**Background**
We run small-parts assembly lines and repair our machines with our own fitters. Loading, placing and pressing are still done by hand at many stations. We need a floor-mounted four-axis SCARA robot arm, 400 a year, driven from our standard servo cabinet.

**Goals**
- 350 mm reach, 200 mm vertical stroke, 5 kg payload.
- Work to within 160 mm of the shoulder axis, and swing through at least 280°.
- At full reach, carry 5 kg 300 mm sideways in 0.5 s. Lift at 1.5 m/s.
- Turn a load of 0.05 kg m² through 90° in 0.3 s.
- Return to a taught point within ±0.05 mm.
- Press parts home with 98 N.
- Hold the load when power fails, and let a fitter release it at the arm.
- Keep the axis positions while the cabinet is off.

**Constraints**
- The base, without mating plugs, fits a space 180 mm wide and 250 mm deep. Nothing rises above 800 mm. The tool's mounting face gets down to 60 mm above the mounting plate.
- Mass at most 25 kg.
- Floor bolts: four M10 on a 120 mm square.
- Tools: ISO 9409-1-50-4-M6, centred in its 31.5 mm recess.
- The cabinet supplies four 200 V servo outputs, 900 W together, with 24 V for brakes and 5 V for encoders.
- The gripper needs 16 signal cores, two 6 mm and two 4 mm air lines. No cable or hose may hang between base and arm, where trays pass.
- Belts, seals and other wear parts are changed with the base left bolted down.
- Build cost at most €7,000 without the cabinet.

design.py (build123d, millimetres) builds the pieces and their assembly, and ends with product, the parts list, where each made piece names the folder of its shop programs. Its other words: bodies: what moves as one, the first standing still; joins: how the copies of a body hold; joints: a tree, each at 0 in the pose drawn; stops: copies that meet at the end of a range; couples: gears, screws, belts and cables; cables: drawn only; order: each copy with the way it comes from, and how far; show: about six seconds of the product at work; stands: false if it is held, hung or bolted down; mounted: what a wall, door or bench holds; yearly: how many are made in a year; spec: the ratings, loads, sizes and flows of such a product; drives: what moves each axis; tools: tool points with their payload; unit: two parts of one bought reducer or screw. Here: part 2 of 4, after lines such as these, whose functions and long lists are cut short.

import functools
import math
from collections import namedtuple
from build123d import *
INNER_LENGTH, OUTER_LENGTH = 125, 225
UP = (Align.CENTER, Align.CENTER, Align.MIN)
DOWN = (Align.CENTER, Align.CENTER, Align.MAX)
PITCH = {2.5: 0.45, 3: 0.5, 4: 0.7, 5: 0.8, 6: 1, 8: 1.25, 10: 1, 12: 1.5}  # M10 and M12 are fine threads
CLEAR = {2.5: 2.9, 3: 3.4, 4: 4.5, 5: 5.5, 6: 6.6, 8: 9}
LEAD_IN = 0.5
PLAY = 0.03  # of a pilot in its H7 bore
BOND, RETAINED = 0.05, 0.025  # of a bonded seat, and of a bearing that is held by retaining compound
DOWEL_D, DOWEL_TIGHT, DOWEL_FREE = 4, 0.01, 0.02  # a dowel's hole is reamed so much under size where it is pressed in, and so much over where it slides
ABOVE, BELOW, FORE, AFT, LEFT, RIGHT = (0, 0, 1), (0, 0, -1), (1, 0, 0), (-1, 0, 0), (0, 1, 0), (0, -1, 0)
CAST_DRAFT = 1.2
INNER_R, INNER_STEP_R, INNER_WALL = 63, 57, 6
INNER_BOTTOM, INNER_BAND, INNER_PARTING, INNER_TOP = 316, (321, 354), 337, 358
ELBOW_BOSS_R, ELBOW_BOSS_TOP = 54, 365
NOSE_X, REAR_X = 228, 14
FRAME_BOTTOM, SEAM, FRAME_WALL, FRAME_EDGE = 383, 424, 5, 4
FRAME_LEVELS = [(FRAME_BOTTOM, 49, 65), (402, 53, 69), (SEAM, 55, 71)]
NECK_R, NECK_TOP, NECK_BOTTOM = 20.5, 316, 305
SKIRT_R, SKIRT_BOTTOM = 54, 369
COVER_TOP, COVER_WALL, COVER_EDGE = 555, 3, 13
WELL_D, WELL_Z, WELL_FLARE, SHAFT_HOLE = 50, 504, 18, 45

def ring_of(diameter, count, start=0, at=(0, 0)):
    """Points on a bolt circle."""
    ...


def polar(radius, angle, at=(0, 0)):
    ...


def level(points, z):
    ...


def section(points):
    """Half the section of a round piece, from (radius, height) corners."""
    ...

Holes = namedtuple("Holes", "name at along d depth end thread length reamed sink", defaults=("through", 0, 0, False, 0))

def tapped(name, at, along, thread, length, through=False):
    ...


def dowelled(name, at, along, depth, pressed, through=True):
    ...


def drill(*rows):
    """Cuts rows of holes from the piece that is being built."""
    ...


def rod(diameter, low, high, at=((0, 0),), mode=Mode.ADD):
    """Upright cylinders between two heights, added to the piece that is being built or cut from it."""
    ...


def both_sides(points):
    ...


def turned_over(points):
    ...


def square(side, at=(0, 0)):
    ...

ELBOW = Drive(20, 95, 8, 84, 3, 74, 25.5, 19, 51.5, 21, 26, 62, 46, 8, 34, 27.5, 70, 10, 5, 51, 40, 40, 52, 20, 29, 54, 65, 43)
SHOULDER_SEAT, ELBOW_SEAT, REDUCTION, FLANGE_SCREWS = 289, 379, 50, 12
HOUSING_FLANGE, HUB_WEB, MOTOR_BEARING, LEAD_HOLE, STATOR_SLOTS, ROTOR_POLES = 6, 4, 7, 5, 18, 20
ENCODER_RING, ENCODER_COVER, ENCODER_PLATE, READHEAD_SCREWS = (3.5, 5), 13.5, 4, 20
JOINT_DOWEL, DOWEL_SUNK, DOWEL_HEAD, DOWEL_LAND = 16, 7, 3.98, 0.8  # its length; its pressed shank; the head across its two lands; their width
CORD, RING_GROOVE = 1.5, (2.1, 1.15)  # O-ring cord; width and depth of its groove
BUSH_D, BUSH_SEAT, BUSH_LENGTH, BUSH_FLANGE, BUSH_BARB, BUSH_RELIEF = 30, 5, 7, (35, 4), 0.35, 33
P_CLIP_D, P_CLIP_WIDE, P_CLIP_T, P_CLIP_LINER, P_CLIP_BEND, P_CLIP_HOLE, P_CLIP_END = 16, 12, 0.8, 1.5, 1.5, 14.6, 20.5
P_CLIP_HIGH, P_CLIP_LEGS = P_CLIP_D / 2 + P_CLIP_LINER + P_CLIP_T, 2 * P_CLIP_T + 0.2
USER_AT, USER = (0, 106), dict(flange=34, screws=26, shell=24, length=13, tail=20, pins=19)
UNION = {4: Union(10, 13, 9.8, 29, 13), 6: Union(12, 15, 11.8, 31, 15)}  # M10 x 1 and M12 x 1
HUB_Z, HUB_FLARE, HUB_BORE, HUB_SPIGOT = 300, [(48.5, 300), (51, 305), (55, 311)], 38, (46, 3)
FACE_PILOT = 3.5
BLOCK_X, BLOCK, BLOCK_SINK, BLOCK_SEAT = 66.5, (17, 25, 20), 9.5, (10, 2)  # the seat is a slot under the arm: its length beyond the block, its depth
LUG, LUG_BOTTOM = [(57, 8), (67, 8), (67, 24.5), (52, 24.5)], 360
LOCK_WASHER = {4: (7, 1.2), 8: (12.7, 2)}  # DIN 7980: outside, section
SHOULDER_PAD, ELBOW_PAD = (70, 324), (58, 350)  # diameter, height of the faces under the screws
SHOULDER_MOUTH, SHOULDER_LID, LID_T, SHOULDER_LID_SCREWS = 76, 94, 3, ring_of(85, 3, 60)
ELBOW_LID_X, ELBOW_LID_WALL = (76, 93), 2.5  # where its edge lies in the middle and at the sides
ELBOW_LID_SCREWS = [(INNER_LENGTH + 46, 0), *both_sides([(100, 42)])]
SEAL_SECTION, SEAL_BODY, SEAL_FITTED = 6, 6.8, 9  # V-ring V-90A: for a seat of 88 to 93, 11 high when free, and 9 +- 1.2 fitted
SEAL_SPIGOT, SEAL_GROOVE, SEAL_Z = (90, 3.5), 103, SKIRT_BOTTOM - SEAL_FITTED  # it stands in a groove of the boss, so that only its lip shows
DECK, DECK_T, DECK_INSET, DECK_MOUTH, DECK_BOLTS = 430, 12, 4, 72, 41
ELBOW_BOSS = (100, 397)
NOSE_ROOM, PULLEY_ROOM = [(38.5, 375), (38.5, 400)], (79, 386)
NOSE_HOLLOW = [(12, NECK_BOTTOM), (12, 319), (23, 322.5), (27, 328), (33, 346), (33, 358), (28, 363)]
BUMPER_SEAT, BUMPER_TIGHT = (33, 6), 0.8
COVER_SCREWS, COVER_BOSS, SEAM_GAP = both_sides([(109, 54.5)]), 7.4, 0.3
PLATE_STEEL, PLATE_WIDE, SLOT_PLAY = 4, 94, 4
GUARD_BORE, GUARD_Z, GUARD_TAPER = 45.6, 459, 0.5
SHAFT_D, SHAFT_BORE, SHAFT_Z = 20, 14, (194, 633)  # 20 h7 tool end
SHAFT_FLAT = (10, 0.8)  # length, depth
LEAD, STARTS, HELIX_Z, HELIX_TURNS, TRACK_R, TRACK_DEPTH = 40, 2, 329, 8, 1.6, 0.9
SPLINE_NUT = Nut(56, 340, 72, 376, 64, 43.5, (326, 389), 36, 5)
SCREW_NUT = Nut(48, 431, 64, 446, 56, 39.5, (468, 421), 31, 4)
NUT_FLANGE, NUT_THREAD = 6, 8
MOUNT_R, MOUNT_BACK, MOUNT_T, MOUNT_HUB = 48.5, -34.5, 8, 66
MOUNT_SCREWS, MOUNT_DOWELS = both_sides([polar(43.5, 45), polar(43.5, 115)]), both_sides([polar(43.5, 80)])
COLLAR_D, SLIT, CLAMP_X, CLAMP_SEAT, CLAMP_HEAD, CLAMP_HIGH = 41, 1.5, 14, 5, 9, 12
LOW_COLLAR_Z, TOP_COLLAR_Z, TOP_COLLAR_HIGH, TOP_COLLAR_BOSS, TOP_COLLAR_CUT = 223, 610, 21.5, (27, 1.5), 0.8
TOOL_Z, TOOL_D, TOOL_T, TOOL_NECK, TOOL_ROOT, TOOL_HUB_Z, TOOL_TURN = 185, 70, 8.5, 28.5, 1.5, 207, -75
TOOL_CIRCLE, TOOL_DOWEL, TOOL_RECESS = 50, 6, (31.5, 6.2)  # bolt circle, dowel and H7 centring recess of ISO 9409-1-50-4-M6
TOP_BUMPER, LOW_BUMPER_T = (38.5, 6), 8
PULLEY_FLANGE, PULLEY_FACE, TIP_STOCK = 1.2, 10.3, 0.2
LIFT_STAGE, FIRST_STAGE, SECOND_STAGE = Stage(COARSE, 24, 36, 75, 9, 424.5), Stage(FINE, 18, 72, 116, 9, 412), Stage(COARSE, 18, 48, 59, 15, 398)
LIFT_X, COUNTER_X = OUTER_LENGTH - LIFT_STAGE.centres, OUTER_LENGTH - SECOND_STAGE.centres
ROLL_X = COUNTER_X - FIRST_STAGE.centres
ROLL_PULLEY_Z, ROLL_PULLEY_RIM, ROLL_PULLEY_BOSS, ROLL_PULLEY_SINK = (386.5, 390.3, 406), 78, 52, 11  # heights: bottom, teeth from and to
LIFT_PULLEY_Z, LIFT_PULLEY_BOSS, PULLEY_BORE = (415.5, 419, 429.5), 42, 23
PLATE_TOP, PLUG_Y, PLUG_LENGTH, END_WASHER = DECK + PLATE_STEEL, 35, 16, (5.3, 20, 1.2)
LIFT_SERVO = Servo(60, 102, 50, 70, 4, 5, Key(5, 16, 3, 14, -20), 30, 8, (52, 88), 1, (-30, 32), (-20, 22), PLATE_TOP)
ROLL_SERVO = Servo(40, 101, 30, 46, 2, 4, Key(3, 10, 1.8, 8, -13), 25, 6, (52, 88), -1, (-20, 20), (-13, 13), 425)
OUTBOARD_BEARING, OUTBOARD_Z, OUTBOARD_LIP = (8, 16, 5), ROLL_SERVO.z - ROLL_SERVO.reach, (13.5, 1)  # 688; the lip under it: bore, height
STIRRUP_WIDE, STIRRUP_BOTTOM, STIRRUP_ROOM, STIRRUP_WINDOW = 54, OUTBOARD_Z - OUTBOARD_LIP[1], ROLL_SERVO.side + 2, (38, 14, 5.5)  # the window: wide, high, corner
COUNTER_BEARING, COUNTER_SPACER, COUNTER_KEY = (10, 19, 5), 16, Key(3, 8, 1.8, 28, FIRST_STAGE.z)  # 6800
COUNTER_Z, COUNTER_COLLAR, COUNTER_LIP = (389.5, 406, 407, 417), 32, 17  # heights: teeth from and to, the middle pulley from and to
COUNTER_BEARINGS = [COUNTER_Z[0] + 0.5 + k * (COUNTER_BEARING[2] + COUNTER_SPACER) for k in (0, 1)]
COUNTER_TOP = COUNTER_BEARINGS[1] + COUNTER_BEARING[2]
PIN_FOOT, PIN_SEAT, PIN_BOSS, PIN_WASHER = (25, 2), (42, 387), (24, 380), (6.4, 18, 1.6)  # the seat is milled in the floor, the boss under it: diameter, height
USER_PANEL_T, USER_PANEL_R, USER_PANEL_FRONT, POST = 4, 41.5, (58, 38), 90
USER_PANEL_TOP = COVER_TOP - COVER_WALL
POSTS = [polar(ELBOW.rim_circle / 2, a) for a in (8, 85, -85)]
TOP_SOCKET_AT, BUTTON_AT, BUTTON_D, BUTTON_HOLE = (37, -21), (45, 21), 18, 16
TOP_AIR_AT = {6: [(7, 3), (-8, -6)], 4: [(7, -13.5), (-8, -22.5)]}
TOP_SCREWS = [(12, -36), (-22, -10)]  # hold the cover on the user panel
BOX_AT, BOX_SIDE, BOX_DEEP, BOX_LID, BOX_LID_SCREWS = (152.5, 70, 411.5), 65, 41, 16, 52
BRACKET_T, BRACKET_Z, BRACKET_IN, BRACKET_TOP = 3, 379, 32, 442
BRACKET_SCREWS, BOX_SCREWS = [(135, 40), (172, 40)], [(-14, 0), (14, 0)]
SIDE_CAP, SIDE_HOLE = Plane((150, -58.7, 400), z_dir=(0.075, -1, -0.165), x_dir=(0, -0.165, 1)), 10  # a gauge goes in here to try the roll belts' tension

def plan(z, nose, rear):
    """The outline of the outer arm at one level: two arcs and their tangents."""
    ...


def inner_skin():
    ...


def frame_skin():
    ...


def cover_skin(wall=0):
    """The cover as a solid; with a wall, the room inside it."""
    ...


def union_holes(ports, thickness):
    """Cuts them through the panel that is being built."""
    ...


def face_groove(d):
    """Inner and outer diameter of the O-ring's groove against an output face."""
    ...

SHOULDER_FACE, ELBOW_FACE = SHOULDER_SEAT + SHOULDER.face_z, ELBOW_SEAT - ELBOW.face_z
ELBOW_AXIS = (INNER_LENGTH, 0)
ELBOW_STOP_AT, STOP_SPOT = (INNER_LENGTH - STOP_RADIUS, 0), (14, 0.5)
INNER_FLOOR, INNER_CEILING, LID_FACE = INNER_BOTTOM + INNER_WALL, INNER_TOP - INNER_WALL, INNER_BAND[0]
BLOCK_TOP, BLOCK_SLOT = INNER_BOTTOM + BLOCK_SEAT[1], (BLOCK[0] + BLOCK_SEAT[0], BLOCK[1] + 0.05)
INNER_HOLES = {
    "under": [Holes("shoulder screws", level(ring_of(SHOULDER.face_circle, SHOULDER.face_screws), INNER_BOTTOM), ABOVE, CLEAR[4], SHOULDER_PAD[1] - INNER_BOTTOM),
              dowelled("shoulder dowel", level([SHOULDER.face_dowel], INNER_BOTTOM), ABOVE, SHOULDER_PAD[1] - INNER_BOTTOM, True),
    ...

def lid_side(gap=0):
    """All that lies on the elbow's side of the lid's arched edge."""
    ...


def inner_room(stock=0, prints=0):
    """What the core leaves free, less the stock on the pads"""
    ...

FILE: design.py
def make_inner_arm():
    with BuildPart() as arm:
        add(inner_skin())
        rod(SEAL_SPIGOT[0], ELBOW_BOSS_TOP, ELBOW_BOSS_TOP + SEAL_SPIGOT[1], [ELBOW_AXIS])
        with BuildSketch(Plane.XY.offset(SEAL_Z)):
            with Locations(ELBOW_AXIS):
                Circle(SEAL_GROOVE / 2)
                Circle(SEAL_SPIGOT[0] / 2, mode=Mode.SUBTRACT)
        extrude(amount=ELBOW_BOSS_TOP - SEAL_Z, mode=Mode.SUBTRACT)
        add(inner_room(), mode=Mode.SUBTRACT)
        extrude(Pos(0, 0, INNER_BOTTOM) * lid_side(), amount=LID_FACE - INNER_BOTTOM, dir=ABOVE, mode=Mode.SUBTRACT)
        rod(HUB_SPIGOT[0], INNER_BOTTOM, INNER_BOTTOM + HUB_SPIGOT[1], mode=Mode.SUBTRACT)
        rod(SHOULDER_LID, INNER_TOP - LID_T, INNER_TOP, mode=Mode.SUBTRACT)
        rod(ELBOW.body + 4, ELBOW_FACE + FACE_PILOT, ELBOW_SEAT, [ELBOW_AXIS], Mode.SUBTRACT)
        rod(ELBOW.face_d + PLAY, ELBOW_FACE, ELBOW_SEAT, [ELBOW_AXIS], Mode.SUBTRACT)
        with Locations((*ELBOW_AXIS, ELBOW_FACE + FACE_PILOT)):
            Cone((ELBOW.face_d + PLAY) / 2, (ELBOW.face_d + PLAY) / 2 + LEAD_IN, LEAD_IN, align=DOWN, mode=Mode.SUBTRACT)
        with BuildSketch(Plane.XY.offset(INNER_BOTTOM)):  # the slot's sides take the blow from the stop block
            with Locations((BLOCK_X, 0)):
                RectangleRounded(*BLOCK_SLOT, BLOCK_SEAT[0] / 2)
        extrude(amount=BLOCK_SEAT[1], mode=Mode.SUBTRACT)
        rod(BUSH_D, INNER_BOTTOM, INNER_PARTING, mode=Mode.SUBTRACT)
        rod(BUSH_D, INNER_PARTING, ELBOW_FACE, [ELBOW_AXIS], Mode.SUBTRACT)
        rod(BUSH_RELIEF, ELBOW_PAD[1] + BUSH_SEAT, ELBOW_FACE, [ELBOW_AXIS], Mode.SUBTRACT)
        rod(STOP_SPOT[0], INNER_TOP - STOP_SPOT[1], INNER_TOP, [ELBOW_STOP_AT], Mode.SUBTRACT)
        with BuildSketch(Plane.XY.offset(ELBOW_FACE)):
            with Locations(ELBOW_AXIS):
                Circle(face_groove(ELBOW)[1] / 2)
                Circle(face_groove(ELBOW)[0] / 2, mode=Mode.SUBTRACT)
        extrude(amount=-RING_GROOVE[1], mode=Mode.SUBTRACT)
        drill(*INNER_HOLES["under"], *INNER_HOLES["top"])
    return arm.part


def make_shoulder_lid():
    with BuildPart() as lid:
        with BuildSketch():
            Circle(SHOULDER_LID / 2 - 0.3)
            with Locations(*SHOULDER_LID_SCREWS):
                Circle(CLEAR[3] / 2, mode=Mode.SUBTRACT)
        extrude(amount=LID_T)
    return lid.part


def elbow_lid_form(wall=0):
    """The lid as a solid; with a wall, the hollow in it."""
    with BuildPart() as form:
        with Locations((INNER_LENGTH, 0, LID_FACE)):
            Cone(INNER_STEP_R - 1 - wall * 0.6, INNER_STEP_R + 2 - wall * 1.2, LID_FACE - INNER_BOTTOM - wall, arc_size=360, align=DOWN)
        with BuildSketch(Plane.YZ.offset(INNER_LENGTH)):
            low, high = INNER_STEP_R - 1 - wall * 0.6, INNER_STEP_R + 2 - wall * 1.2
            Polygon((low, INNER_BOTTOM + wall), (high, LID_FACE), (-high, LID_FACE), (-low, INNER_BOTTOM + wall), align=None)
        extrude(amount=-INNER_LENGTH / 2)
        loft([Pos(0, 0, INNER_BOTTOM - 1) * lid_side(0.7 + wall), Pos(0, 0, LID_FACE + 1) * lid_side(0.3 + wall)], mode=Mode.INTERSECT)
    return form.part


LID_SCREW_Z = LID_FACE - ELBOW_LID_WALL


def make_elbow_lid():
    with BuildPart() as lid:
        add(elbow_lid_form())
        add(elbow_lid_form(ELBOW_LID_WALL), mode=Mode.SUBTRACT)
        with Locations(*level(ELBOW_LID_SCREWS, LID_FACE)):  # sunk seats for the screws
            Cone(5.6, 5.3, LID_FACE - INNER_BOTTOM - 1, align=DOWN)
        with Locations(*level(ELBOW_LID_SCREWS, LID_SCREW_Z)):
            Cone(3.5, 3.3, LID_SCREW_Z - INNER_BOTTOM, align=DOWN, mode=Mode.SUBTRACT)
        rod(CLEAR[3], LID_SCREW_Z, LID_FACE, ELBOW_LID_SCREWS, Mode.SUBTRACT)
    return lid.part


# Outer arm

SHAFT_AXIS = (OUTER_LENGTH, 0)
ELBOW_FLOOR, ELBOW_RECESS, FRAME_FLOOR = ELBOW_SEAT + HOUSING_FLANGE, ELBOW.flange_d + 1, FRAME_BOTTOM + FRAME_WALL
BRACKET_PAD, BRACKET_FACE = (56, 16), BRACKET_Z + BRACKET_T
COVER_SCREW_Z = DECK - 10


def at_shaft(points):
    return [(OUTER_LENGTH + x, y) for x, y in points]


def deck_bolts(x, offsets):
    return both_sides([(round(x) + dx, DECK_BOLTS) for dx in offsets])


LIFT_BOLTS, ROLL_BOLTS, PIN_AT = deck_bolts(LIFT_X, LIFT_SERVO.bolts), deck_bolts(ROLL_X, ROLL_SERVO.bolts), (COUNTER_X, 0)
PADS = both_sides([(sum(x for x, y in BRACKET_SCREWS) / 2, BRACKET_SCREWS[0][1])])
EARTH_ARM = (20, 58)
FRAME_HOLES = {
    "top": [tapped("plates and nut mount", level(LIFT_BOLTS + ROLL_BOLTS + at_shaft(MOUNT_SCREWS) + [EARTH_ARM], DECK), BELOW, 4, DECK_T, True),
            dowelled("nut mount dowels", level(at_shaft(MOUNT_DOWELS), DECK), BELOW, DECK_T, True),
            tapped("spline nut", level(ring_of(SPLINE_NUT.circle, 6, 30, SHAFT_AXIS), SPLINE_NUT.flange_z), BELOW, 4, 7.5)],
    "under": [dowelled("drive's dowel", level(turned_over([ELBOW.flange_dowel]), ELBOW_FLOOR), ABOVE, DOWEL_SUNK + 1, True, False),
              tapped("reducer", level(ring_of(ELBOW.circle, FLANGE_SCREWS), ELBOW_FLOOR), ABOVE, 3, 7),
              tapped("pads for the user's brackets", level(both_sides(BRACKET_SCREWS), BRACKET_FACE), ABOVE, 4, 9, True),
              Holes("heads of the cover screws", level(COVER_SCREWS, FRAME_BOTTOM), ABOVE, 6.5, COVER_SCREW_Z - FRAME_BOTTOM, "flat"),
              Holes("cover screws", level(COVER_SCREWS, COVER_SCREW_Z), ABOVE, CLEAR[3], DECK - COVER_SCREW_Z)],
    # A setting gauge is screwed to the neck and to the lower collar, and so gives roll and lift their zero
    "jig": [tapped("setting gauge", [(OUTER_LENGTH - NECK_R, 0, NECK_TOP - 2.5)], FORE, 4, NECK_R - NOSE_HOLLOW[0][0] + 0.5, True),
            Holes("side cap", [tuple(SIDE_CAP.origin)], tuple(-SIDE_CAP.z_dir), SIDE_HOLE, FRAME_WALL + 2)],
}


@functools.cache
def frame_outside(stock=0):
    """The skin with its deck, lugs and pads."""
    _, nose, rear = FRAME_LEVELS[-1]
    with BuildPart() as frame:
        add(frame_skin())
        extrude(plan(SEAM, nose - DECK_INSET, rear - DECK_INSET), amount=DECK - SEAM, dir=ABOVE)
        with BuildSketch(Plane.XY.offset(LUG_BOTTOM)):
            Polygon(*LUG, align=None)
            mirror(about=Plane.XZ)
        extrude(amount=FRAME_BOTTOM + 1 - LUG_BOTTOM, taper=-CAST_DRAFT)
        with BuildSketch(Plane.XY.offset(SKIRT_BOTTOM)):  # webs to the skirt
            with Locations(*both_sides([(LUG[3][0] + 1, (LUG[0][1] + LUG[3][1]) / 2)])):
                Rectangle(14, LUG[3][1] - LUG[0][1] - 1)
        extrude(amount=FRAME_BOTTOM + 1 - SKIRT_BOTTOM, taper=-CAST_DRAFT)
        with BuildSketch(Plane.XY.offset(BRACKET_FACE - stock)):
            with Locations(*PADS):
                SlotOverall(*BRACKET_PAD)
        extrude(amount=3 + stock, taper=-5)
        with BuildSketch(Plane.XY.offset(PIN_BOSS[1] - stock)):
            with Locations(PIN_AT):
                Circle(PIN_BOSS[0] / 2)
        extrude(amount=FRAME_BOTTOM + 1 - PIN_BOSS[1] + stock, taper=-5)
    return frame.part


@functools.cache
def frame_room(stock=0, prints=0):
    """What the core leaves free, less the stock on the seats"""
    seat = SPLINE_NUT.flange_z + stock
    (_, nose, rear), middle, (_, wide_nose, wide_rear) = FRAME_LEVELS
    with BuildPart() as room:
        loft([plan(FRAME_FLOOR, nose - FRAME_WALL + 1, rear - FRAME_WALL + 1), plan(middle[0], middle[1] - FRAME_WALL, middle[2] - FRAME_WALL),
              plan(DECK - DECK_T, wide_nose - FRAME_WALL - 0.5, wide_rear - FRAME_WALL - 0.5)])
        fillet(room.edges().group_by(Axis.Z)[0] + room.edges().group_by(Axis.Z)[-1], 2.5)
        rod(ELBOW_BOSS[0], FRAME_BOTTOM, ELBOW_BOSS[1], mode=Mode.SUBTRACT)
        rod(14, FRAME_BOTTOM, DECK, COVER_SCREWS, Mode.SUBTRACT)
        rod(12, FRAME_BOTTOM, BRACKET_FACE + 9, both_sides(BRACKET_SCREWS), Mode.SUBTRACT)
        if stock:
            rod(PIN_SEAT[0] - 1, FRAME_BOTTOM, PIN_SEAT[1] + stock, [PIN_AT], Mode.SUBTRACT)
        with BuildSketch(Plane.XY.offset(DECK - DECK_T - 1)):  # the opening in the deck
            with Locations((OUTER_LENGTH / 2, 0)):
                Rectangle(OUTER_LENGTH, DECK_MOUTH)
            with Locations((6, 0)):
                Circle(52)
            with Locations(SHAFT_AXIS):
                Circle(PULLEY_ROOM[0] / 2 - 2)
        extrude(amount=DECK_T + 1 + prints)
        (neck, _), (_, neck_top), *belly, (pilot, pilot_z) = NOSE_HOLLOW
        land = SPLINE_NUT.flange_d / 2 + 0.5
        nose_room = section([(0, NECK_BOTTOM - prints), (neck - stock, NECK_BOTTOM - prints), (neck - stock, neck_top - stock / 2), *belly, (pilot - stock, pilot_z + stock), (pilot - stock, seat),
                             (land, seat), (land, NOSE_ROOM[0][1]), *NOSE_ROOM, (0, NOSE_ROOM[1][1])])
        revolve(Pos(*SHAFT_AXIS) * nose_room, Axis((*SHAFT_AXIS, 0), ABOVE))
        rod(ELBOW_RECESS - 2 * stock, SKIRT_BOTTOM - prints, ELBOW_FLOOR - stock)
        rod(ELBOW.housing_d - 2 * stock, ELBOW_FLOOR - stock, ELBOW_BOSS[1] + 1)
    return room.part


def make_outer_arm():
    with BuildPart() as frame:
        add(frame_outside())
        add(frame_room(), mode=Mode.SUBTRACT)
        rod(BUMPER_SEAT[0], NECK_BOTTOM, NECK_BOTTOM + BUMPER_SEAT[1], [SHAFT_AXIS], Mode.SUBTRACT)
        with Locations((0, 0, ELBOW_FLOOR)):
            Cone(ELBOW.housing_d / 2 + LEAD_IN, ELBOW.housing_d / 2, LEAD_IN, align=UP, mode=Mode.SUBTRACT)
        with Locations((*SHAFT_AXIS, SPLINE_NUT.flange_z)):
            Cone(SPLINE_NUT.body / 2, SPLINE_NUT.body / 2 + LEAD_IN, LEAD_IN, align=DOWN, mode=Mode.SUBTRACT)
        rod(*PULLEY_ROOM, DECK, [SHAFT_AXIS], Mode.SUBTRACT)
        rod(*PIN_SEAT, FRAME_FLOOR + 1, [PIN_AT], Mode.SUBTRACT)
        with BuildSketch(Plane.XY.offset(PIN_BOSS[1])):  # the pin slides to tension the second roll belt
            with Locations(PIN_AT):
                SlotCenterToCenter(SLOT_PLAY, CLEAR[6])
        extrude(amount=PIN_SEAT[1] - PIN_BOSS[1], mode=Mode.SUBTRACT)
        drill(*[row for rows in FRAME_HOLES.values() for row in rows])
    return frame.part


def well(wall=0):
    """The recess round the shaft; with a wall, its underside."""
    r = WELL_D / 2 + wall * 0.75
    with BuildPart() as cone:
        with Locations((*SHAFT_AXIS, WELL_Z - wall)):
            Cone(r, r + 40 * math.tan(math.radians(WELL_FLARE)), 40, align=UP)
    return cone.part


@functools.cache
def cover_hollow():
    """The room in the cover, round its well, guard and screw bosses."""
    with BuildPart() as room:
        add(cover_skin(COVER_WALL))
        add(well(COVER_WALL), mode=Mode.SUBTRACT)
        bore, root = GUARD_BORE / 2, WELL_Z - COVER_WALL / 2  # a sleeve from the well down round the screw nut keeps fingers and dropped parts from the belts
        sleeve = section([(bore, root), (bore + COVER_WALL, root), (bore + COVER_WALL - GUARD_TAPER, GUARD_Z), (bore + GUARD_TAPER, GUARD_Z)])
        revolve(Pos(*SHAFT_AXIS) * sleeve, Axis((*SHAFT_AXIS, 0), ABOVE), mode=Mode.SUBTRACT)
        for x, y in COVER_SCREWS:  # bosses, tied to the wall and cored for heat-set inserts
            with BuildSketch(Plane.XY.offset(DECK)):
                with Locations((x, y)):
                    Circle(COVER_BOSS / 2)
                with Locations((x, y + math.copysign(6, y))):
                    Rectangle(1.8, 6)
                with Locations((x, y)):
                    Circle(2, mode=Mode.SUBTRACT)
            extrude(amount=70, taper=-0.5, mode=Mode.SUBTRACT)
    return room.part


@functools.cache
def cover_openings():
    """The holes in the cover's top, each widening upward. All that is wired or piped sits on the user panel, so the cover lifts off over it."""
    low, high = USER_PANEL_TOP - 1, COVER_WALL + 2
    with BuildPart() as holes:
        for at, diameter in ((BUTTON_AT, BUTTON_D + 1), *((p, CLEAR[3]) for p in TOP_SCREWS)):
            with Locations((*at, low)):
                Cone(diameter / 2, diameter / 2 + 0.1, high, align=UP)
        with BuildSketch(Plane.XY.offset(low)):
            Polygon(*TOP_AIR_AT[6], *TOP_AIR_AT[4][::-1], align=None)
            offset(amount=0.6 * UNION[6].flats + 0.2)
        extrude(amount=high, taper=-1.2)
        with BuildSketch(Plane.XY.offset(low)):
            with Locations(TOP_SOCKET_AT):
                RectangleRounded(USER["flange"] + 1, USER["flange"] + 1, (USER["flange"] + 1 - USER["screws"]) / 2)
        extrude(amount=high, taper=-1.2)
        with Locations((*SHAFT_AXIS, WELL_Z - COVER_WALL - 1)):
            Cone(SHAFT_HOLE / 2, SHAFT_HOLE / 2 + 0.1, high, align=UP)
    return holes.part


def make_cover():
    with BuildPart() as cover:
        add(cover_skin())
        add(cover_hollow(), mode=Mode.SUBTRACT)
        add(well(), mode=Mode.SUBTRACT)
        add(cover_openings(), mode=Mode.SUBTRACT)
        split(bisect_by=Plane.XY.offset(SEAM + SEAM_GAP))
    return cover.part


def servo_screws(servo):
    return ring_of(servo.circle, servo.holes, 45)


LIFT_PLATE_HOLES = [tapped("motor", level(servo_screws(LIFT_SERVO), PLATE_STEEL), BELOW, LIFT_SERVO.screw, PLATE_STEEL, True)]
ROLL_PLATE_HOLES = [tapped("motor", level(servo_screws(ROLL_SERVO), ROLL_SERVO.z), BELOW, ROLL_SERVO.screw, 9, True)]
PILOT_PLAY = 0.6  # the lift motor is set by its belt, and the roll motor by its shaft in the outboard bearing, before their screws are drawn up


def motor_plate_outline(servo):
    with BuildSketch() as outline:
        with Locations((sum(servo.plate) / 2, 0)):
            RectangleRounded(servo.plate[1] - servo.plate[0], PLATE_WIDE, 3)
        with Locations(*deck_bolts(0, servo.bolts)):  # the plate slides to tension its belt
            SlotCenterToCenter(SLOT_PLAY, CLEAR[4], mode=Mode.SUBTRACT)
    return outline.sketch


def make_lift_motor_plate(drilled=True):
    with BuildPart() as plate:
        extrude(motor_plate_outline(LIFT_SERVO), amount=PLATE_STEEL)
        rod(LIFT_SERVO.pilot + PILOT_PLAY, 0, PLATE_STEEL, mode=Mode.SUBTRACT)
        drill(*LIFT_PLATE_HOLES * drilled)
    return plate.part


def stirrup_window():
    with BuildSketch(Plane.YZ) as window:
        with Locations((0, FIRST_STAGE.z)):
            RectangleRounded(*STIRRUP_WINDOW)
    return window.sketch


def make_roll_motor_plate():
    long, floor, seat = ROLL_SERVO.side, OUTBOARD_Z + OUTBOARD_BEARING[2], OUTBOARD_BEARING[1] + RETAINED
    with BuildPart() as plate:
        extrude(Pos(0, 0, DECK) * motor_plate_outline(ROLL_SERVO), amount=PLATE_STEEL)
        with Locations((0, 0, STIRRUP_BOTTOM)):
            Box(long, STIRRUP_WIDE, DECK - STIRRUP_BOTTOM, align=UP)
        with Locations((0, 0, ROLL_SERVO.z)):
            Box(long, STIRRUP_ROOM, PLATE_TOP - ROLL_SERVO.z, align=UP, mode=Mode.SUBTRACT)
        extrude(stirrup_window(), amount=long / 2, both=True, mode=Mode.SUBTRACT)
        rod(ROLL_SERVO.pilot + PILOT_PLAY, FIRST_STAGE.z, ROLL_SERVO.z, mode=Mode.SUBTRACT)
        rod(seat, OUTBOARD_Z, floor, mode=Mode.SUBTRACT)
        rod(OUTBOARD_LIP[0], STIRRUP_BOTTOM, OUTBOARD_Z, mode=Mode.SUBTRACT)
        with Locations((0, 0, floor)):
            Cone(seat / 2, seat / 2 + LEAD_IN, LEAD_IN, align=DOWN, mode=Mode.SUBTRACT)
        drill(*ROLL_PLATE_HOLES)
    return plate.part


MOUNT_HOLES = [Holes("deck screws", level(MOUNT_SCREWS, DECK + MOUNT_T), BELOW, CLEAR[4], MOUNT_T),
               dowelled("dowels", level(MOUNT_DOWELS, DECK + MOUNT_T), BELOW, MOUNT_T, False),
               tapped("screw nut", level(ring_of(SCREW_NUT.circle, 6, 30), SCREW_NUT.flange_z), BELOW, 4, 8)]


def mount_outline():
    with BuildSketch() as outline:
        Circle(MOUNT_R)
        split(bisect_by=Plane.YZ.offset(MOUNT_BACK))
    return outline.sketch


def make_nut_mount():
    with BuildPart() as mount:
        extrude(Pos(0, 0, DECK) * mount_outline(), amount=MOUNT_T)
        rod(MOUNT_HUB, DECK, SCREW_NUT.flange_z)
        rod(SCREW_NUT.body, DECK, SCREW_NUT.flange_z, mode=Mode.SUBTRACT)
        with Locations((0, 0, SCREW_NUT.flange_z)):
            Cone(SCREW_NUT.body / 2, SCREW_NUT.body / 2 + LEAD_IN, LEAD_IN, align=DOWN, mode=Mode.SUBTRACT)
        drill(*MOUNT_HOLES)
    return mount.part


@functools.cache
def toothed(form, teeth, phase):
    """The outline of a pulley: each groove has a round root, and flares over a radius into the tip circle."""
    tip, step = form.tip_d(teeth) / 2, 360 / teeth
    root, crown, reach = tip - form.depth + form.root, tip - form.crown, form.root + form.crown
    half = math.degrees(math.acos((root ** 2 + crown ** 2 - reach ** 2) / (2 * root * crown)))
    x, y = polar(crown, half)
    x, y = root + (x - root) * form.root / reach, y * form.root / reach
    with BuildLine() as groove:
        RadiusArc(polar(tip, -half), (x, -y), -form.crown)
        ThreePointArc((x, -y), (tip - form.depth, 0), (x, y))
        RadiusArc((x, y), polar(tip, half), -form.crown)
        RadiusArc(polar(tip, half), polar(tip, step - half), -tip)
    return Face(Wire([edge.rotate(Axis.Z, phase + k * step) for k in range(teeth) for edge in groove.edges()]))


def blank_r(form, teeth, _):
    return form.tip_d(teeth) / 2 + TIP_STOCK


def cut_teeth(pulley, low, high):
    """Cuts the rim of the piece that is being built to a pulley's outline."""
    with BuildSketch(Plane.XY.offset(low)) as scrap:
        Circle(blank_r(*pulley) + 1)
        add(toothed(*pulley), mode=Mode.SUBTRACT)
    extrude(scrap.sketch, amount=high - low, dir=ABOVE, mode=Mode.SUBTRACT)


def key_top(key):
    return key.shaft / 2 - key.sunk + key.wide


def key_seat(key):
    """The floor of the keyway, on the shaft's side of +x."""
    return Plane((key_top(key) - key.wide, 0, key.z), x_dir=ABOVE, z_dir=FORE).location


def make_key(key, edge=True):
    with BuildPart() as bar:
        with BuildSketch():
            SlotOverall(key.long, key.wide)
        extrude(amount=key.wide)
        if edge:
            chamfer(bar.edges().filter_by(Plane.XY), 0.3 if key.wide > 4 else 0.2)
    return bar.part


def keyway(key):
    """Cuts it in the shaft that is being built."""
    add(key_seat(key) * make_key(key, False), mode=Mode.SUBTRACT)


def countershaft_section():
    """Inside and outside, each from the pinion's end up."""
    low, teeth, shoulder, top = COUNTER_Z
    bore, tip, collar, seat = (COUNTER_BEARING[1] + RETAINED) / 2, blank_r(*SECOND_STAGE.pinion), COUNTER_COLLAR / 2, (COUNTER_KEY.shaft - PLAY) / 2
    inside = [(bore + 0.3, low), (bore, low + 0.3), (bore, COUNTER_TOP), (COUNTER_LIP / 2, COUNTER_TOP), (COUNTER_LIP / 2, top)]
    return inside, [(tip, low), (tip, teeth), (collar, teeth), (collar, shoulder), (seat, shoulder), (seat, top - LEAD_IN), (seat - LEAD_IN, top)]


def make_countershaft():
    inside, outside = countershaft_section()
    with BuildPart() as sleeve:
        revolve(section(inside + outside[::-1]))
        cut_teeth(SECOND_STAGE.pinion, *COUNTER_Z[:2])
        keyway(COUNTER_KEY)
    return sleeve.part


def counter_pin_section():
    """It ends short of the upper ring, so that the end screw clamps both inner rings and the spacer."""
    journal, top, foot = (COUNTER_BEARING[0] - 0.01) / 2, COUNTER_TOP - 0.3, PIN_SEAT[1] + PIN_FOOT[1]
    return [(journal - 0.3, top), (journal, top - 0.3), (journal, COUNTER_BEARINGS[0]), (SPACER_D[1] / 2, COUNTER_BEARINGS[0]), (SPACER_D[1] / 2, foot), (PIN_FOOT[0] / 2, foot), (PIN_FOOT[0] / 2, PIN_SEAT[1])]


PIN_HOLES = [tapped("end screw", [(0, 0, COUNTER_TOP - 0.3)], BELOW, 4, 8), tapped("foot screw", [(0, 0, PIN_SEAT[1])], ABOVE, 6, 9.5)]


def make_counter_pin():
    profile = counter_pin_section()
    with BuildPart() as pin:
        revolve(section([(0, profile[0][1]), *profile, (0, profile[-1][1])]))
        drill(*PIN_HOLES)
    return pin.part


SPACER_D = (COUNTER_BEARING[0] + 0.2, 13)


def make_bearing_spacer():
    with BuildPart() as spacer:
        rod(SPACER_D[1], 0, COUNTER_SPACER)
        rod(SPACER_D[0], 0, COUNTER_SPACER, mode=Mode.SUBTRACT)
    return spacer.part


def roll_pulley_section():
    """Its rim, and the countershaft's collar, guide the belt."""
    (low, teeth, top), face, pilot, tip = ROLL_PULLEY_Z, SPLINE_NUT.ends[1], (SPLINE_NUT.pilot + PLAY) / 2, blank_r(*SECOND_STAGE.wheel)
    inside = [(PULLEY_BORE / 2, top), (PULLEY_BORE / 2, face), (pilot, face), (pilot, low + LEAD_IN), (pilot + LEAD_IN, low)]
    return inside, [(tip, top), (tip, teeth), (ROLL_PULLEY_RIM / 2, teeth), (ROLL_PULLEY_RIM / 2, face), (ROLL_PULLEY_BOSS / 2, face), (ROLL_PULLEY_BOSS / 2, low)]


ROLL_PULLEY_SCREWS = level(ring_of(SPLINE_NUT.pulley_circle, 6), ROLL_PULLEY_Z[2])
ROLL_PULLEY_HOLES = [Holes("screws", ROLL_PULLEY_SCREWS, BELOW, CLEAR[5], ROLL_PULLEY_Z[2] - SPLINE_NUT.ends[1]), Holes("their heads", ROLL_PULLEY_SCREWS, BELOW, 9.5, ROLL_PULLEY_SINK, "flat")]


def make_roll_pulley():
    inside, outside = roll_pulley_section()
    with BuildPart() as pulley:
        revolve(section(inside + outside[::-1]))
        cut_teeth(SECOND_STAGE.wheel, *ROLL_PULLEY_Z[1:])
        drill(*ROLL_PULLEY_HOLES)
    return pulley.part


def lift_pulley_section():
    (low, teeth, top), face, pilot, tip = LIFT_PULLEY_Z, SCREW_NUT.ends[1], (SCREW_NUT.pilot + PLAY) / 2, blank_r(*LIFT_STAGE.wheel)
    inside = [(pilot + LEAD_IN, top), (pilot, top - LEAD_IN), (pilot, face), (PULLEY_BORE / 2, face), (PULLEY_BORE / 2, low)]
    return inside, [(tip, top), (tip, teeth), (LIFT_PULLEY_BOSS / 2, teeth), (LIFT_PULLEY_BOSS / 2, low)]


LIFT_PULLEY_HOLES = [Holes("screws", level(ring_of(SCREW_NUT.pulley_circle, 6), SCREW_NUT.ends[1]), BELOW, CLEAR[4], SCREW_NUT.ends[1] - LIFT_PULLEY_Z[0])]


def make_lift_pulley():
    inside, outside = lift_pulley_section()
    with BuildPart() as pulley:
        revolve(section(inside + outside[::-1]))
        cut_teeth(LIFT_STAGE.wheel, *LIFT_PULLEY_Z[1:])
        drill(*LIFT_PULLEY_HOLES)
    return pulley.part


USER_PANEL_HOLES = [Holes("posts", level(POSTS, USER_PANEL_T), BELOW, CLEAR[4], USER_PANEL_T, sink=9.2),
                    tapped("connector and cover", level(square(USER["screws"], TOP_SOCKET_AT) + TOP_SCREWS, USER_PANEL_T), BELOW, 3, USER_PANEL_T, True)]


def make_user_panel(drilled=True):
    with BuildPart() as panel:
        with BuildSketch():
            with Locations((REAR_X, 0)):
                Circle(USER_PANEL_R)
            with Locations(((REAR_X + USER_PANEL_FRONT[0]) / 2, 0)):
                RectangleRounded(USER_PANEL_FRONT[0] - REAR_X, 2 * USER_PANEL_FRONT[1], 5)
        extrude(amount=USER_PANEL_T)
        rod(USER["tail"] + 0.5, 0, USER_PANEL_T, [TOP_SOCKET_AT], Mode.SUBTRACT)
        rod(BUTTON_HOLE + 0.2, 0, USER_PANEL_T, [BUTTON_AT], Mode.SUBTRACT)
        union_holes(TOP_AIR_AT, USER_PANEL_T)
        drill(*USER_PANEL_HOLES * drilled)
    return panel.part


def make_receptacle_spacer():
    """Stands the receptacle on the user panel, level with the cover's top"""
    with BuildPart() as spacer:
        with BuildSketch():
            RectangleRounded(USER["flange"], USER["flange"], (USER["flange"] - USER["screws"]) / 2)
            Circle(USER["tail"] / 2 + 0.25, mode=Mode.SUBTRACT)
            with Locations(*square(USER["screws"])):
                Circle(CLEAR[3] / 2, mode=Mode.SUBTRACT)
        extrude(amount=COVER_WALL)
    return spacer.part


BRACKET_HOLES = [Holes("junction box", [(BOX_AT[0] + x, BOX_AT[1], BOX_AT[2] + z) for x, z in BOX_SCREWS], RIGHT, CLEAR[4], BRACKET_T)]

def make_box_bracket():
    with BuildPart() as bracket:
        with BuildSketch(Plane.YZ.offset(BOX_AT[0])) as angle:
            back = BOX_AT[1] - BRACKET_T
            Polygon((BRACKET_IN, BRACKET_Z), (BOX_AT[1], BRACKET_Z), (BOX_AT[1], BRACKET_TOP), (back, BRACKET_TOP), (back, BRACKET_FACE), (BRACKET_IN, BRACKET_FACE), align=None)
            fillet(angle.vertices().sort_by_distance((back, BRACKET_FACE))[0], BRACKET_T)
            fillet(angle.vertices().sort_by_distance((BOX_AT[1], BRACKET_Z))[0], 2 * BRACKET_T)
        extrude(amount=BOX_SIDE / 2, both=True)
        fillet(bracket.edges().filter_by(Axis.Y).group_by(Axis.Z)[-1] + bracket.edges().filter_by(Axis.Z).group_by(Axis.Y)[0], 4)
        rod(CLEAR[4], BRACKET_Z, BRACKET_FACE, BRACKET_SCREWS, Mode.SUBTRACT)
        drill(*BRACKET_HOLES)
    return bracket.part


# On the shaft. Each clamp is slit along +x, and its screw comes from -y.

CLAMP_BORE = (SHAFT_D + 0.02) / 2


def clamp_holes(z):
    far = COLLAR_D / 2
    return [Holes("head of the clamp screw", [(CLAMP_X, -far, z)], LEFT, CLAMP_HEAD, far - CLAMP_SEAT, "flat"),
            tapped("clamp screw", [(CLAMP_X, -CLAMP_SEAT, z)], LEFT, 5, CLAMP_SEAT + far - 3, True),
            Holes("its shank", [(CLAMP_X, -CLAMP_SEAT, z)], LEFT, CLEAR[5], CLAMP_SEAT, "flat")]


def back_hole(name, z, thread):
    return tapped(name, [(-COLLAR_D / 2, 0, z)], FORE, thread, COLLAR_D / 2 - CLAMP_BORE + 0.5, True)


FLAT_Z = LOW_COLLAR_Z - CLAMP_HIGH / 2
GAUGE_HOLE, FLAT_HOLE = back_hole("setting gauge", CLAMP_HIGH / 2, 4), back_hole("set screw on the shaft's flat", FLAT_Z, 5)
# The lower collar carries the gauge that gives the roll its zero, so a set screw clocks it on a second flat, in line with the tool's
COLLAR_FLAT = 85  # from the collar's slit
COLLAR_FLAT_HOLE = FLAT_HOLE._replace(at=[(*polar(COLLAR_D / 2, COLLAR_FLAT), CLAMP_HIGH / 2)], along=(*polar(-1, COLLAR_FLAT), 0))


def slit_clamp(top, across):
    """Slits the top 12 mm of the piece that is being built. across: the width of a cut through half of the piece, which frees that band."""
    with Locations((COLLAR_D / 2, 0, top)):
        Box(COLLAR_D, SLIT, CLAMP_HIGH + across / 2, align=DOWN, mode=Mode.SUBTRACT)
    if across:
        with Locations((COLLAR_D / 2, 0, top - CLAMP_HIGH)):
            Box(COLLAR_D, 2 * COLLAR_D, across, align=DOWN, mode=Mode.SUBTRACT)
    drill(*clamp_holes(top - CLAMP_HIGH / 2))
    with Locations((CLAMP_X, -CLAMP_SEAT, top - CLAMP_HIGH / 2)):  # the head's seat opens sideways, and leaves no feather edge
        Box(COLLAR_D, COLLAR_D, CLAMP_HEAD, align=(Align.MIN, Align.MAX, Align.CENTER), mode=Mode.SUBTRACT)


def collar_section(high, boss=None):
    r, end = COLLAR_D / 2, -boss[1] if boss else 0
    inside = [(CLAMP_BORE + LEAD_IN, high), (CLAMP_BORE, high - LEAD_IN), (CLAMP_BORE, end + LEAD_IN), (CLAMP_BORE + LEAD_IN, end)]
    outside = [(r - LEAD_IN, high), (r, high - LEAD_IN), (r, 0.8), (r - 0.8, 0)]
    return inside, outside + ([(boss[0] / 2, 0), (boss[0] / 2, end)] if boss else [])


def make_lower_collar():
    inside, outside = collar_section(CLAMP_HIGH)
    with BuildPart() as collar:
        revolve(section(inside + outside[::-1]))
        slit_clamp(CLAMP_HIGH, 0)
        drill(GAUGE_HOLE, COLLAR_FLAT_HOLE)
    return collar.part


def make_top_collar():
    """Drawn with its clamp band up; it is fitted the other way round."""
    inside, outside = collar_section(TOP_COLLAR_HIGH, TOP_COLLAR_BOSS)
    with BuildPart() as collar:
        revolve(section(inside + outside[::-1]))
        slit_clamp(TOP_COLLAR_HIGH, TOP_COLLAR_CUT)
    return collar.part


def tool_flange_section():
    r, neck, top, disc, recess, floor = COLLAR_D / 2, TOOL_NECK / 2, LOW_COLLAR_Z, TOOL_Z + TOOL_T, TOOL_RECESS[0] / 2 + 0.005, TOOL_Z + TOOL_RECESS[1]
    inside = [(CLAMP_BORE + LEAD_IN, top), (CLAMP_BORE, top - LEAD_IN), (CLAMP_BORE, SHAFT_Z[0]), (SHAFT_BORE / 2, SHAFT_Z[0]), (SHAFT_BORE / 2, floor),
              (recess, floor), (recess, TOOL_Z + 0.3), (recess + 0.3, TOOL_Z)]
    outside = [(r - LEAD_IN, top), (r, top - LEAD_IN), (r, TOOL_HUB_Z), (neck, TOOL_HUB_Z), (neck, disc + TOOL_ROOT), (neck + TOOL_ROOT, disc),
               (TOOL_D / 2 - LEAD_IN, disc), (TOOL_D / 2, disc - LEAD_IN), (TOOL_D / 2, TOOL_Z + LEAD_IN), (TOOL_D / 2 - LEAD_IN, TOOL_Z)]
    return inside, outside


TOOL_DOWEL_AT = polar(TOOL_CIRCLE / 2, -90)
TOOL_HOLES = [tapped("tool screws", level(ring_of(TOOL_CIRCLE, 4, 45), TOOL_Z), ABOVE, 6, TOOL_T, True), Holes("dowel", level([TOOL_DOWEL_AT], TOOL_Z), ABOVE, TOOL_DOWEL - DOWEL_TIGHT, TOOL_T, reamed=True)]


def make_tool_flange():
    inside, outside = tool_flange_section()
    with BuildPart() as flange:
        revolve(section(inside + outside[::-1]))
        slit_clamp(LOW_COLLAR_Z, SLIT)
        drill(*TOOL_HOLES, FLAT_HOLE)
    return flange.part


def make_ring(bore, outside, high):
    with BuildPart() as ring:
        rod(outside, 0, high)
        rod(bore, 0, high, mode=Mode.SUBTRACT)
    return ring.part


def make_top_bumper():
    return make_ring(SHAFT_D - BUMPER_TIGHT, *TOP_BUMPER)


def make_lower_bumper():
    return make_ring(SHAFT_D + 2, BUMPER_SEAT[0] + BUMPER_TIGHT, LOW_BUMPER_T)


# Bought units, by their outsides


def thread(male, d, start, end, pitch=None):
    return {"male": male, "d": d, "pitch": pitch or PITCH[d], "from": list(start), "to": list(end)}


def threads_at(points, d, start, end):
    return [thread(False, d, (*p, start), (*p, end)) for p in points]


def hexagon(flats, low, high, mode=Mode.ADD):
    with BuildSketch(Plane.XY.offset(low)) as shape:
        RegularPolygon(flats / 2, 6, major_radius=False, rotation=30)
    extrude(shape.sketch, amount=high - low, mode=mode)


@functools.cache
def make_screw(standard, m, length):
    head, high, key = {"ISO4762": {2.5: (4.5, 2.5, 2), 3: (5.5, 3, 2.5), 4: (7, 4, 3), 5: (8.5, 5, 4), 6: (10, 6, 5), 8: (13, 8, 6)}, "ISO7380": {3: (5.7, 1.65, 2), 4: (7.6, 2.2, 2.5)},
                       "ISO10642": {4: (8.96, 0, 2.5)}, "ISO4026": {3: (3, 0, 1.5), 4: (4, 0, 2), 5: (5, 0, 2.5)}}[standard][m]
    r, tip = head / 2, [(0, -length), (0.38 * m, -length), (m / 2, 0.12 * m - length)]
    top = {"ISO4762": [(m / 2, 0), (r, 0), (r, 0.9 * high), (r - 0.1 * high, high)], "ISO7380": [(m / 2, 0), (r, 0), (r, 0.15 * high), (0.8 * r, 0.65 * high), (0.5 * r, high)],
           "ISO10642": [(m / 2, m / 2 - r), (r, 0)], "ISO4026": [(m / 2, 0)]}[standard]
    with BuildPart() as screw:
        revolve(section([*tip, *top, (0, high)]))
        hexagon(key, high - min(0.4 * m, 0.8 * high or m), high, Mode.SUBTRACT)
    return screw.part


def make_dowel(diameter, length):
    with BuildPart() as pin:
        rod(diameter + 0.012, 0, length)
        chamfer(pin.edges().filter_by(GeomType.CIRCLE), 0.1 * diameter)
    return pin.part


def make_diamond_pin():
    """Its shank stands on z = 0, and the head's lands look along y."""
    with BuildPart() as pin:
        revolve(section([(0, DOWEL_SUNK), (DOWEL_HEAD / 2, DOWEL_SUNK), (DOWEL_HEAD / 2, JOINT_DOWEL - 1), (DOWEL_HEAD / 2 - LEAD_IN, JOINT_DOWEL), (0, JOINT_DOWEL)]))
        with BuildSketch(Plane.XY.offset(DOWEL_SUNK)):
            tip, waist = DOWEL_HEAD / 2, 0.35 * DOWEL_HEAD
            Polygon((waist, 0), (DOWEL_LAND / 2, tip), (-DOWEL_LAND / 2, tip), (-waist, 0), (-DOWEL_LAND / 2, -tip), (DOWEL_LAND / 2, -tip), align=None)
        extrude(amount=JOINT_DOWEL - DOWEL_SUNK, mode=Mode.INTERSECT)
        add(make_dowel(DOWEL_D, DOWEL_SUNK))
    return pin.part


def make_lock_washer(m):
    """Pressed flat."""
    outside, thick = LOCK_WASHER[m]
    with BuildPart() as washer:
        rod(outside, 0, thick)
        rod(outside - 2 * thick, 0, thick, mode=Mode.SUBTRACT)
        with Locations(Location((outside / 2, 0, thick / 2), (30, 0, 0))):
            Box(outside, 0.25, 4 * thick, mode=Mode.SUBTRACT)
    return washer.part


def make_o_ring(bore):
    with BuildPart() as ring:
        Torus((bore + CORD) / 2, CORD / 2)
    return ring.part


def make_inner_ring(bore, outside, wide):
    return make_ring(bore, bore + 0.32 * (outside - bore), wide)


def make_outer_ring(bore, outside, wide):
    """With the balls and seals."""
    with BuildPart() as ring:
        rod(outside, 0, wide)
        for low in (0, wide - 0.3):
            rod(outside - 0.3 * (outside - bore), low, low + 0.3, mode=Mode.SUBTRACT)
        rod(bore + 0.32 * (outside - bore) + 0.06, 0, wide, mode=Mode.SUBTRACT)
    return ring.part


def make_outboard_rings():
    bore, outside, wide = OUTBOARD_BEARING
    land, deep = bore + 0.32 * (outside - bore), 0.4
    with BuildPart() as inner:
        add(make_inner_ring(*OUTBOARD_BEARING))
        add(Pos(0, 0, wide / 2 - 1) * make_ring(land - 2 * deep, outside, 2), mode=Mode.SUBTRACT)
    with BuildPart() as outer:
        add(make_outer_ring(*OUTBOARD_BEARING))
        add(Pos(0, 0, wide / 2 - 0.97) * make_ring(land - 2 * deep + 0.06, outside, 1.94))
    return inner.part, outer.part


def make_reducer_housing(d):
    screws = ring_of(d.circle, FLANGE_SCREWS)
    with BuildPart() as case:
        rod(d.body, -d.depth, d.face_z - FACE_PILOT - 1)
        chamfer(case.edges().filter_by(GeomType.CIRCLE), 0.8)
        rod(d.flange_d, 0, d.flange_t)
        rod(CLEAR[d.screw], 0, d.flange_t, screws, Mode.SUBTRACT)
        rod(1.5 * d.screw + 1.6, d.head_z, d.flange_t, screws, Mode.SUBTRACT)
        rod(DOWEL_D + DOWEL_FREE, 0, d.flange_t / 2, [d.flange_dowel], Mode.SUBTRACT)
        rod(d.face_d + 0.9, 2, d.face_z, mode=Mode.SUBTRACT)
        rod(d.face_d + 4.9, 5.7, 12.3, mode=Mode.SUBTRACT)
        rod(d.shaft + 0.9, -d.depth, d.face_z, mode=Mode.SUBTRACT)
    return case.part


def make_reducer_output(d):
    with BuildPart() as disc:
        rod(d.face_d, 2.3, d.face_z)
        chamfer(disc.edges().filter_by(GeomType.CIRCLE), 0.3)
        rod(d.face_d + 4, 6, 12)  # the row of crossed rollers
        rod(4, d.face_z - 8, d.face_z, ring_of(d.face_circle, d.face_screws), Mode.SUBTRACT)
        rod(DOWEL_D + DOWEL_FREE, d.face_z - DOWEL_SUNK, d.face_z, [d.face_dowel], Mode.SUBTRACT)
        rod(d.shaft + 5, d.face_z - 1, d.face_z, mode=Mode.SUBTRACT)
        rod(d.shaft + 0.9, 0, d.face_z, mode=Mode.SUBTRACT)
    return disc.part


def make_reducer_input(d):
    with BuildPart() as shaft:
        rod(d.shaft, d.input_z, d.face_z + 1)
        rod(d.input_d, d.input_z, -d.depth - 0.4)
        rod(3, d.input_z, d.input_z + 5, ring_of(d.input_circle, 6), Mode.SUBTRACT)
        rod(d.bore, d.input_z, d.face_z + 1, mode=Mode.SUBTRACT)
    return shaft.part


def make_stator(d):
    with BuildPart() as stack:
        rod(d.stator_d, d.stack_z, d.stack_z + d.stack)
        rod(d.gap_d, d.stack_z, d.stack_z + d.stack, mode=Mode.SUBTRACT)
        with Locations((0, 0, d.stack_z)):
            with PolarLocations(d.gap_d / 2, STATOR_SLOTS):
                Box(2.4, 1.2, d.stack, align=UP, mode=Mode.SUBTRACT)
    return stack.part


def make_windings(d):
    with BuildPart() as coils:
        for low, end in ((d.stack_z - d.coil, d.stack_z - d.coil), (d.stack_z + d.stack, d.stack_z + d.stack + d.coil)):
            rod(d.stator_d - 4.4, low, low + d.coil)
            rod(d.gap_d + 2.6, low, low + d.coil, mode=Mode.SUBTRACT)
            with Locations((0, 0, end)):
                with PolarLocations((d.stator_d + d.gap_d) / 4, STATOR_SLOTS):
                    Box(d.stator_d / 4, 1, 1.5 * d.coil, mode=Mode.SUBTRACT)
    return coils.part


def make_magnet_ring(d):
    outer = d.gap_d - 1.2
    with BuildPart() as rotor:
        rod(outer, d.stack_z - 2, d.stack_z + d.stack + 2)
        rod(d.rotor_bore, d.stack_z - 2, d.stack_z + d.stack + 2, mode=Mode.SUBTRACT)
        with Locations((0, 0, d.stack_z - 2)):
            with PolarLocations(outer / 2, ROTOR_POLES):
                Box(5, 0.5, d.stack + 4, align=UP, mode=Mode.SUBTRACT)
    return rotor.part


def make_encoder_ring(d):
    return make_ring(d.bearing_bore + RETAINED, d.bearing_bore + 2 * ENCODER_RING[0], ENCODER_RING[1])


READHEAD_T = 1.2


def make_readhead():
    with BuildPart() as head:
        Box(READHEAD_SCREWS + 5, 10, READHEAD_T, align=UP)
        Box(11, 7, 3.7, align=UP)
        Box(5.5, 4, ENCODER_PLATE + 1, align=DOWN)
        rod(CLEAR[2.5], 0, READHEAD_T, [(side * READHEAD_SCREWS / 2, 0) for side in (1, -1)], Mode.SUBTRACT)
    return head.part


def make_clip_band():
    """Its lower leg lies on z = 0, and the harness runs along y."""
    loop, bend, upper = P_CLIP_HIGH - P_CLIP_T / 2, P_CLIP_BEND + P_CLIP_T / 2, P_CLIP_LEGS - P_CLIP_T / 2
    fall = math.degrees(math.asin((P_CLIP_HIGH - upper - bend) / (loop + bend)))
    neck = polar(loop + bend, fall)[0]
    with BuildPart() as band:
        with BuildLine(Plane.XZ) as path:
            Line((P_CLIP_END, P_CLIP_T / 2), (0, P_CLIP_T / 2))
            CenterArc((0, P_CLIP_HIGH), loop, -90, -270 - fall)
            CenterArc((neck, upper + bend), bend, 180 - fall, 90 + fall)
            Line((neck, upper), (P_CLIP_END, upper))
        with BuildSketch(Plane((P_CLIP_END, 0, P_CLIP_T / 2), x_dir=LEFT, z_dir=AFT)):
            Rectangle(P_CLIP_WIDE, P_CLIP_T)
        sweep(path=path.line)
        rod(5.3, 0, P_CLIP_LEGS, [(P_CLIP_HOLE, 0)], Mode.SUBTRACT)
        fillet(band.edges().filter_by(Axis.Z).group_by(Axis.X)[-1], 0.4 * P_CLIP_WIDE)
    return band.part


def make_clip_liner():
    with BuildPart() as liner:
        with BuildSketch(Plane.YZ):  # a channel that grips the band's edges
            Rectangle(P_CLIP_WIDE + 2.4, P_CLIP_T + P_CLIP_LINER, align=(Align.CENTER, Align.MIN))
            Rectangle(P_CLIP_WIDE, P_CLIP_T, align=(Align.CENTER, Align.MIN), mode=Mode.SUBTRACT)
        revolve(axis=Axis((0, 0, P_CLIP_HIGH), LEFT), revolution_arc=294)
    return liner.part


def make_elbow_seal():
    seat, high = SEAL_SPIGOT[0] / 2, SEAL_FITTED + 0.4
    bore, rim = seat - 0.6, seat + SEAL_SECTION
    with BuildPart() as seal:
        revolve(section([(bore, 0), (rim - 2, 0), (rim - 1, SEAL_BODY - 2), (seat + 1.8, SEAL_BODY - 1.4), (rim + 0.3, high - 1), (rim, high), (seat + 1, SEAL_BODY), (bore, SEAL_BODY)]))
    return seal.part


def make_servo_case(servo):
    """With its flange on z = 0, the encoder's cap on top and two plugs at its side."""
    with BuildPart() as case:
        with BuildSketch():
            RectangleRounded(servo.side, servo.side, 3)
        extrude(amount=servo.length - 20)
        with BuildSketch(Plane.XY.offset(servo.length - 20)) as cap:
            Rectangle(servo.side - 2, servo.side - 2)
            chamfer(cap.vertices(), servo.side / 6)
        extrude(amount=20)
        chamfer(case.edges().group_by(Axis.Z)[-1], 3)
        rod(2 * servo.screw + 4, servo.flange, servo.length, ring_of(servo.circle + 3, 4, 45), Mode.SUBTRACT)
        rod(CLEAR[servo.screw], 0, servo.flange, servo_screws(servo), Mode.SUBTRACT)
        rod(servo.pilot, -2.5, 0)
        for z in servo.plugs:
            with Locations((0, servo.way * (PLUG_Y + 4) / 2, z)):
                Box(PLUG_LENGTH, PLUG_Y + 4, 11)
        rod(servo.key.shaft + 0.06, -2.5, servo.length - 25, mode=Mode.SUBTRACT)
        rod(servo.side / 2 + 1, 11.95, servo.length - 39.95, mode=Mode.SUBTRACT)
    return case.part


END_THREAD = thread(False, 5, (0, 0, -LIFT_SERVO.reach), (0, 0, 12 - LIFT_SERVO.reach))


def make_servo_shaft(servo):
    with BuildPart() as shaft:
        rod(servo.key.shaft - 0.01, -servo.reach, servo.length - 25.1)
        rod(servo.side / 2, 12, servo.length - 40)  # rotor
        keyway(servo.key)
        if servo is LIFT_SERVO:
            rod(END_THREAD["d"], END_THREAD["from"][2], END_THREAD["to"][2], mode=Mode.SUBTRACT)
    return shaft.part


class Pinion(namedtuple("Pinion", "stage key hub long thread screw ways")):
    """A stock pulley with two flanges and a keyway. long: its hub, under the teeth; without one, the set screw lies sunk in the teeth. ways: where the set screws point."""

    screw_z = property(lambda p: -(PULLEY_FACE / 2 + PULLEY_FLANGE + p.long / 2) if p.long else 0)

    def bears_at(self, way):
        return key_top(self.key) if way == FORE else self.key.shaft / 2


LIFT_PINION, ROLL_PINION = Pinion(LIFT_STAGE, LIFT_SERVO.key, 28, 14, 4, 5, (FORE, LEFT)), Pinion(FIRST_STAGE, ROLL_SERVO.key, 14, 0, 3, 3, (AFT,))


def keyed_bore(key):
    """Cuts it through the pulley that is being built."""
    with BuildSketch() as bore:
        Circle(key.shaft / 2)
        Rectangle(key_top(key) + 0.2, key.wide, align=(Align.MIN, Align.CENTER))
    extrude(bore.sketch, amount=25, both=True, mode=Mode.SUBTRACT)


def make_pinion(p):
    half, rim_z, flange = PULLEY_FACE / 2, PULLEY_FACE / 2 + PULLEY_FLANGE, p.stage.form.tip_d(p.stage.small) + 4.5
    with BuildPart() as pulley:
        extrude(toothed(*p.stage.pinion), amount=half, both=True)
        rod(flange, half, rim_z)
        rod(flange, -rim_z, -half)
        if p.long:
            rod(p.hub, -rim_z - p.long, -rim_z)
        keyed_bore(p.key)
        drill(*[Holes("set screw", [(0, 0, p.screw_z)], along, p.thread, p.hub) for along in p.ways])
    return pulley.part


def make_middle_pulley():
    with BuildPart() as pulley:
        extrude(toothed(*FIRST_STAGE.wheel), amount=(COUNTER_Z[3] - COUNTER_Z[2]) / 2, both=True)
        keyed_bore(COUNTER_KEY)
    return pulley.part


def make_belt(stage):
    """Round a small pulley at the origin and a large one on +x."""
    form, (r1, r2), a, span, run = stage.form, stage.radii, stage.lean, stage.centres, stage.run

    def point(s, out):
        s %= stage.length
        wrap = r2 * (math.pi + 2 * a)
        if s < run:
            centre, r, turn, on = 0, r1, math.pi / 2 + a, s
        elif s < 2 * run + wrap:
            centre, r, turn, on = span, r2, math.pi / 2 + a - min(s - run, wrap) / r2, max(s - run - wrap, 0)
        else:
            centre, r, turn, on = 0, r1, -math.pi / 2 - a - (s - 2 * run - wrap) / r1, 0
        return centre + (r + out) * math.cos(turn) + on * math.sin(turn), (r + out) * math.sin(turn) - on * math.cos(turn)

    def tooth(s):
        """The belt bends between its teeth, which keep their shape."""
        middle, foot = Vector(point(s, -form.land)), form.root + 0.6 * form.crown
        inward = Vector(point(s, -form.land - 1)) - middle
        flanks = [middle + Vector(-inward.Y, inward.X) * side * along + inward * depth for side in (-1, 1) for along, depth in form.flank[::side]]
        return [Vector(point(s - foot, -form.land)), *flanks, Vector(point(s + foot, -form.land))]

    inside = [corner for k in range(stage.teeth) for corner in tooth(k * form.pitch)]
    (x1, y1), (x2, y2) = point(0, form.back), point(run, form.back)
    with BuildPart() as belt:
        with BuildLine() as back:
            Line((x1, y1), (x2, y2))
            ThreePointArc((x2, y2), (span + r2 + form.back, 0), (x2, -y2))
            Line((x2, -y2), (x1, -y1))
            ThreePointArc((x1, -y1), (-r1 - form.back, 0), (x1, y1))
        extrude(Face(back.wire(), [Wire.make_polygon(inside)]), amount=stage.wide / 2, dir=ABOVE, both=True)
    return belt.part


def make_shaft():
    """The helical tracks run out at the top and the straight ones at both ends, so that both nuts go on over the top."""
    middle = SHAFT_D / 2 + TRACK_R - TRACK_DEPTH
    with BuildSketch(Plane.XZ) as track:
        with Locations((middle, 0)):
            Circle(TRACK_R)
    turn = sweep(track.sketch, Helix(LEAD, LEAD, middle), is_frenet=True)
    with BuildPart() as shaft:
        rod(SHAFT_D, *SHAFT_Z)
        chamfer(shaft.edges().filter_by(GeomType.CIRCLE), LEAD_IN)
        rod(SHAFT_BORE, *SHAFT_Z, mode=Mode.SUBTRACT)
        for start in range(STARTS):
            for k in range(HELIX_TURNS):
                add(Pos(0, 0, HELIX_Z + k * LEAD) * Rot(0, 0, 20 + 360 * start / STARTS) * turn, mode=Mode.SUBTRACT)
        rod(2 * TRACK_R, *SHAFT_Z, ring_of(2 * middle + 0.5, 4, 50), Mode.SUBTRACT)  # spline tracks
        with Locations(*[Rot(0, 0, TOOL_TURN) * Pos(SHAFT_FLAT[1] - SHAFT_D, 0, z) for z in (FLAT_Z, FLAT_Z + CLAMP_HIGH)]):  # the flats clock tool flange and lower collar
            Box(SHAFT_D, SHAFT_D, SHAFT_FLAT[0], mode=Mode.SUBTRACT)
    return shaft.part


def make_nut_housing(nut):
    """The outer ring of a nut's support bearing, with its flange."""
    top = nut.flange_z + NUT_FLANGE
    with BuildPart() as ring:
        rod(nut.body - PLAY, nut.low, nut.flange_z)
        rod(nut.flange_d, nut.flange_z, top)
        rod(CLEAR[4], nut.flange_z, top, ring_of(nut.circle, 6, 30), Mode.SUBTRACT)
        rod(nut.pilot + 0.9, nut.low, top, mode=Mode.SUBTRACT)
        rod(nut.pilot + 4.9, nut.low + 4.7, nut.flange_z + 0.3, mode=Mode.SUBTRACT)
    return ring.part


def nut_thread_span(nut):
    return nut.ends[1], nut.ends[1] + math.copysign(NUT_THREAD, nut.ends[0] - nut.ends[1])


def make_nut(nut):
    with BuildPart() as body:
        rod(nut.pilot, *sorted(nut.ends))
        chamfer(body.edges().filter_by(GeomType.CIRCLE), 0.3)
        rod(nut.pilot + 4, nut.low + 5, nut.flange_z)  # the rows of balls
        rod(SHAFT_D + 0.06, *sorted(nut.ends), mode=Mode.SUBTRACT)
        rod(nut.thread, *sorted(nut_thread_span(nut)), ring_of(nut.pulley_circle, 6), Mode.SUBTRACT)
    return body.part


def make_shaft_plug():
    with BuildPart() as plug:
        revolve(section([(0, -8), (SHAFT_BORE / 2 - 0.5, -8), (SHAFT_BORE / 2 + 0.25, -6), (SHAFT_BORE / 2 + 0.25, 0), (SHAFT_D / 2, 0), (SHAFT_D / 2, 1), (SHAFT_D / 2 - 2, 2), (0, 2)]))
    return plug.part
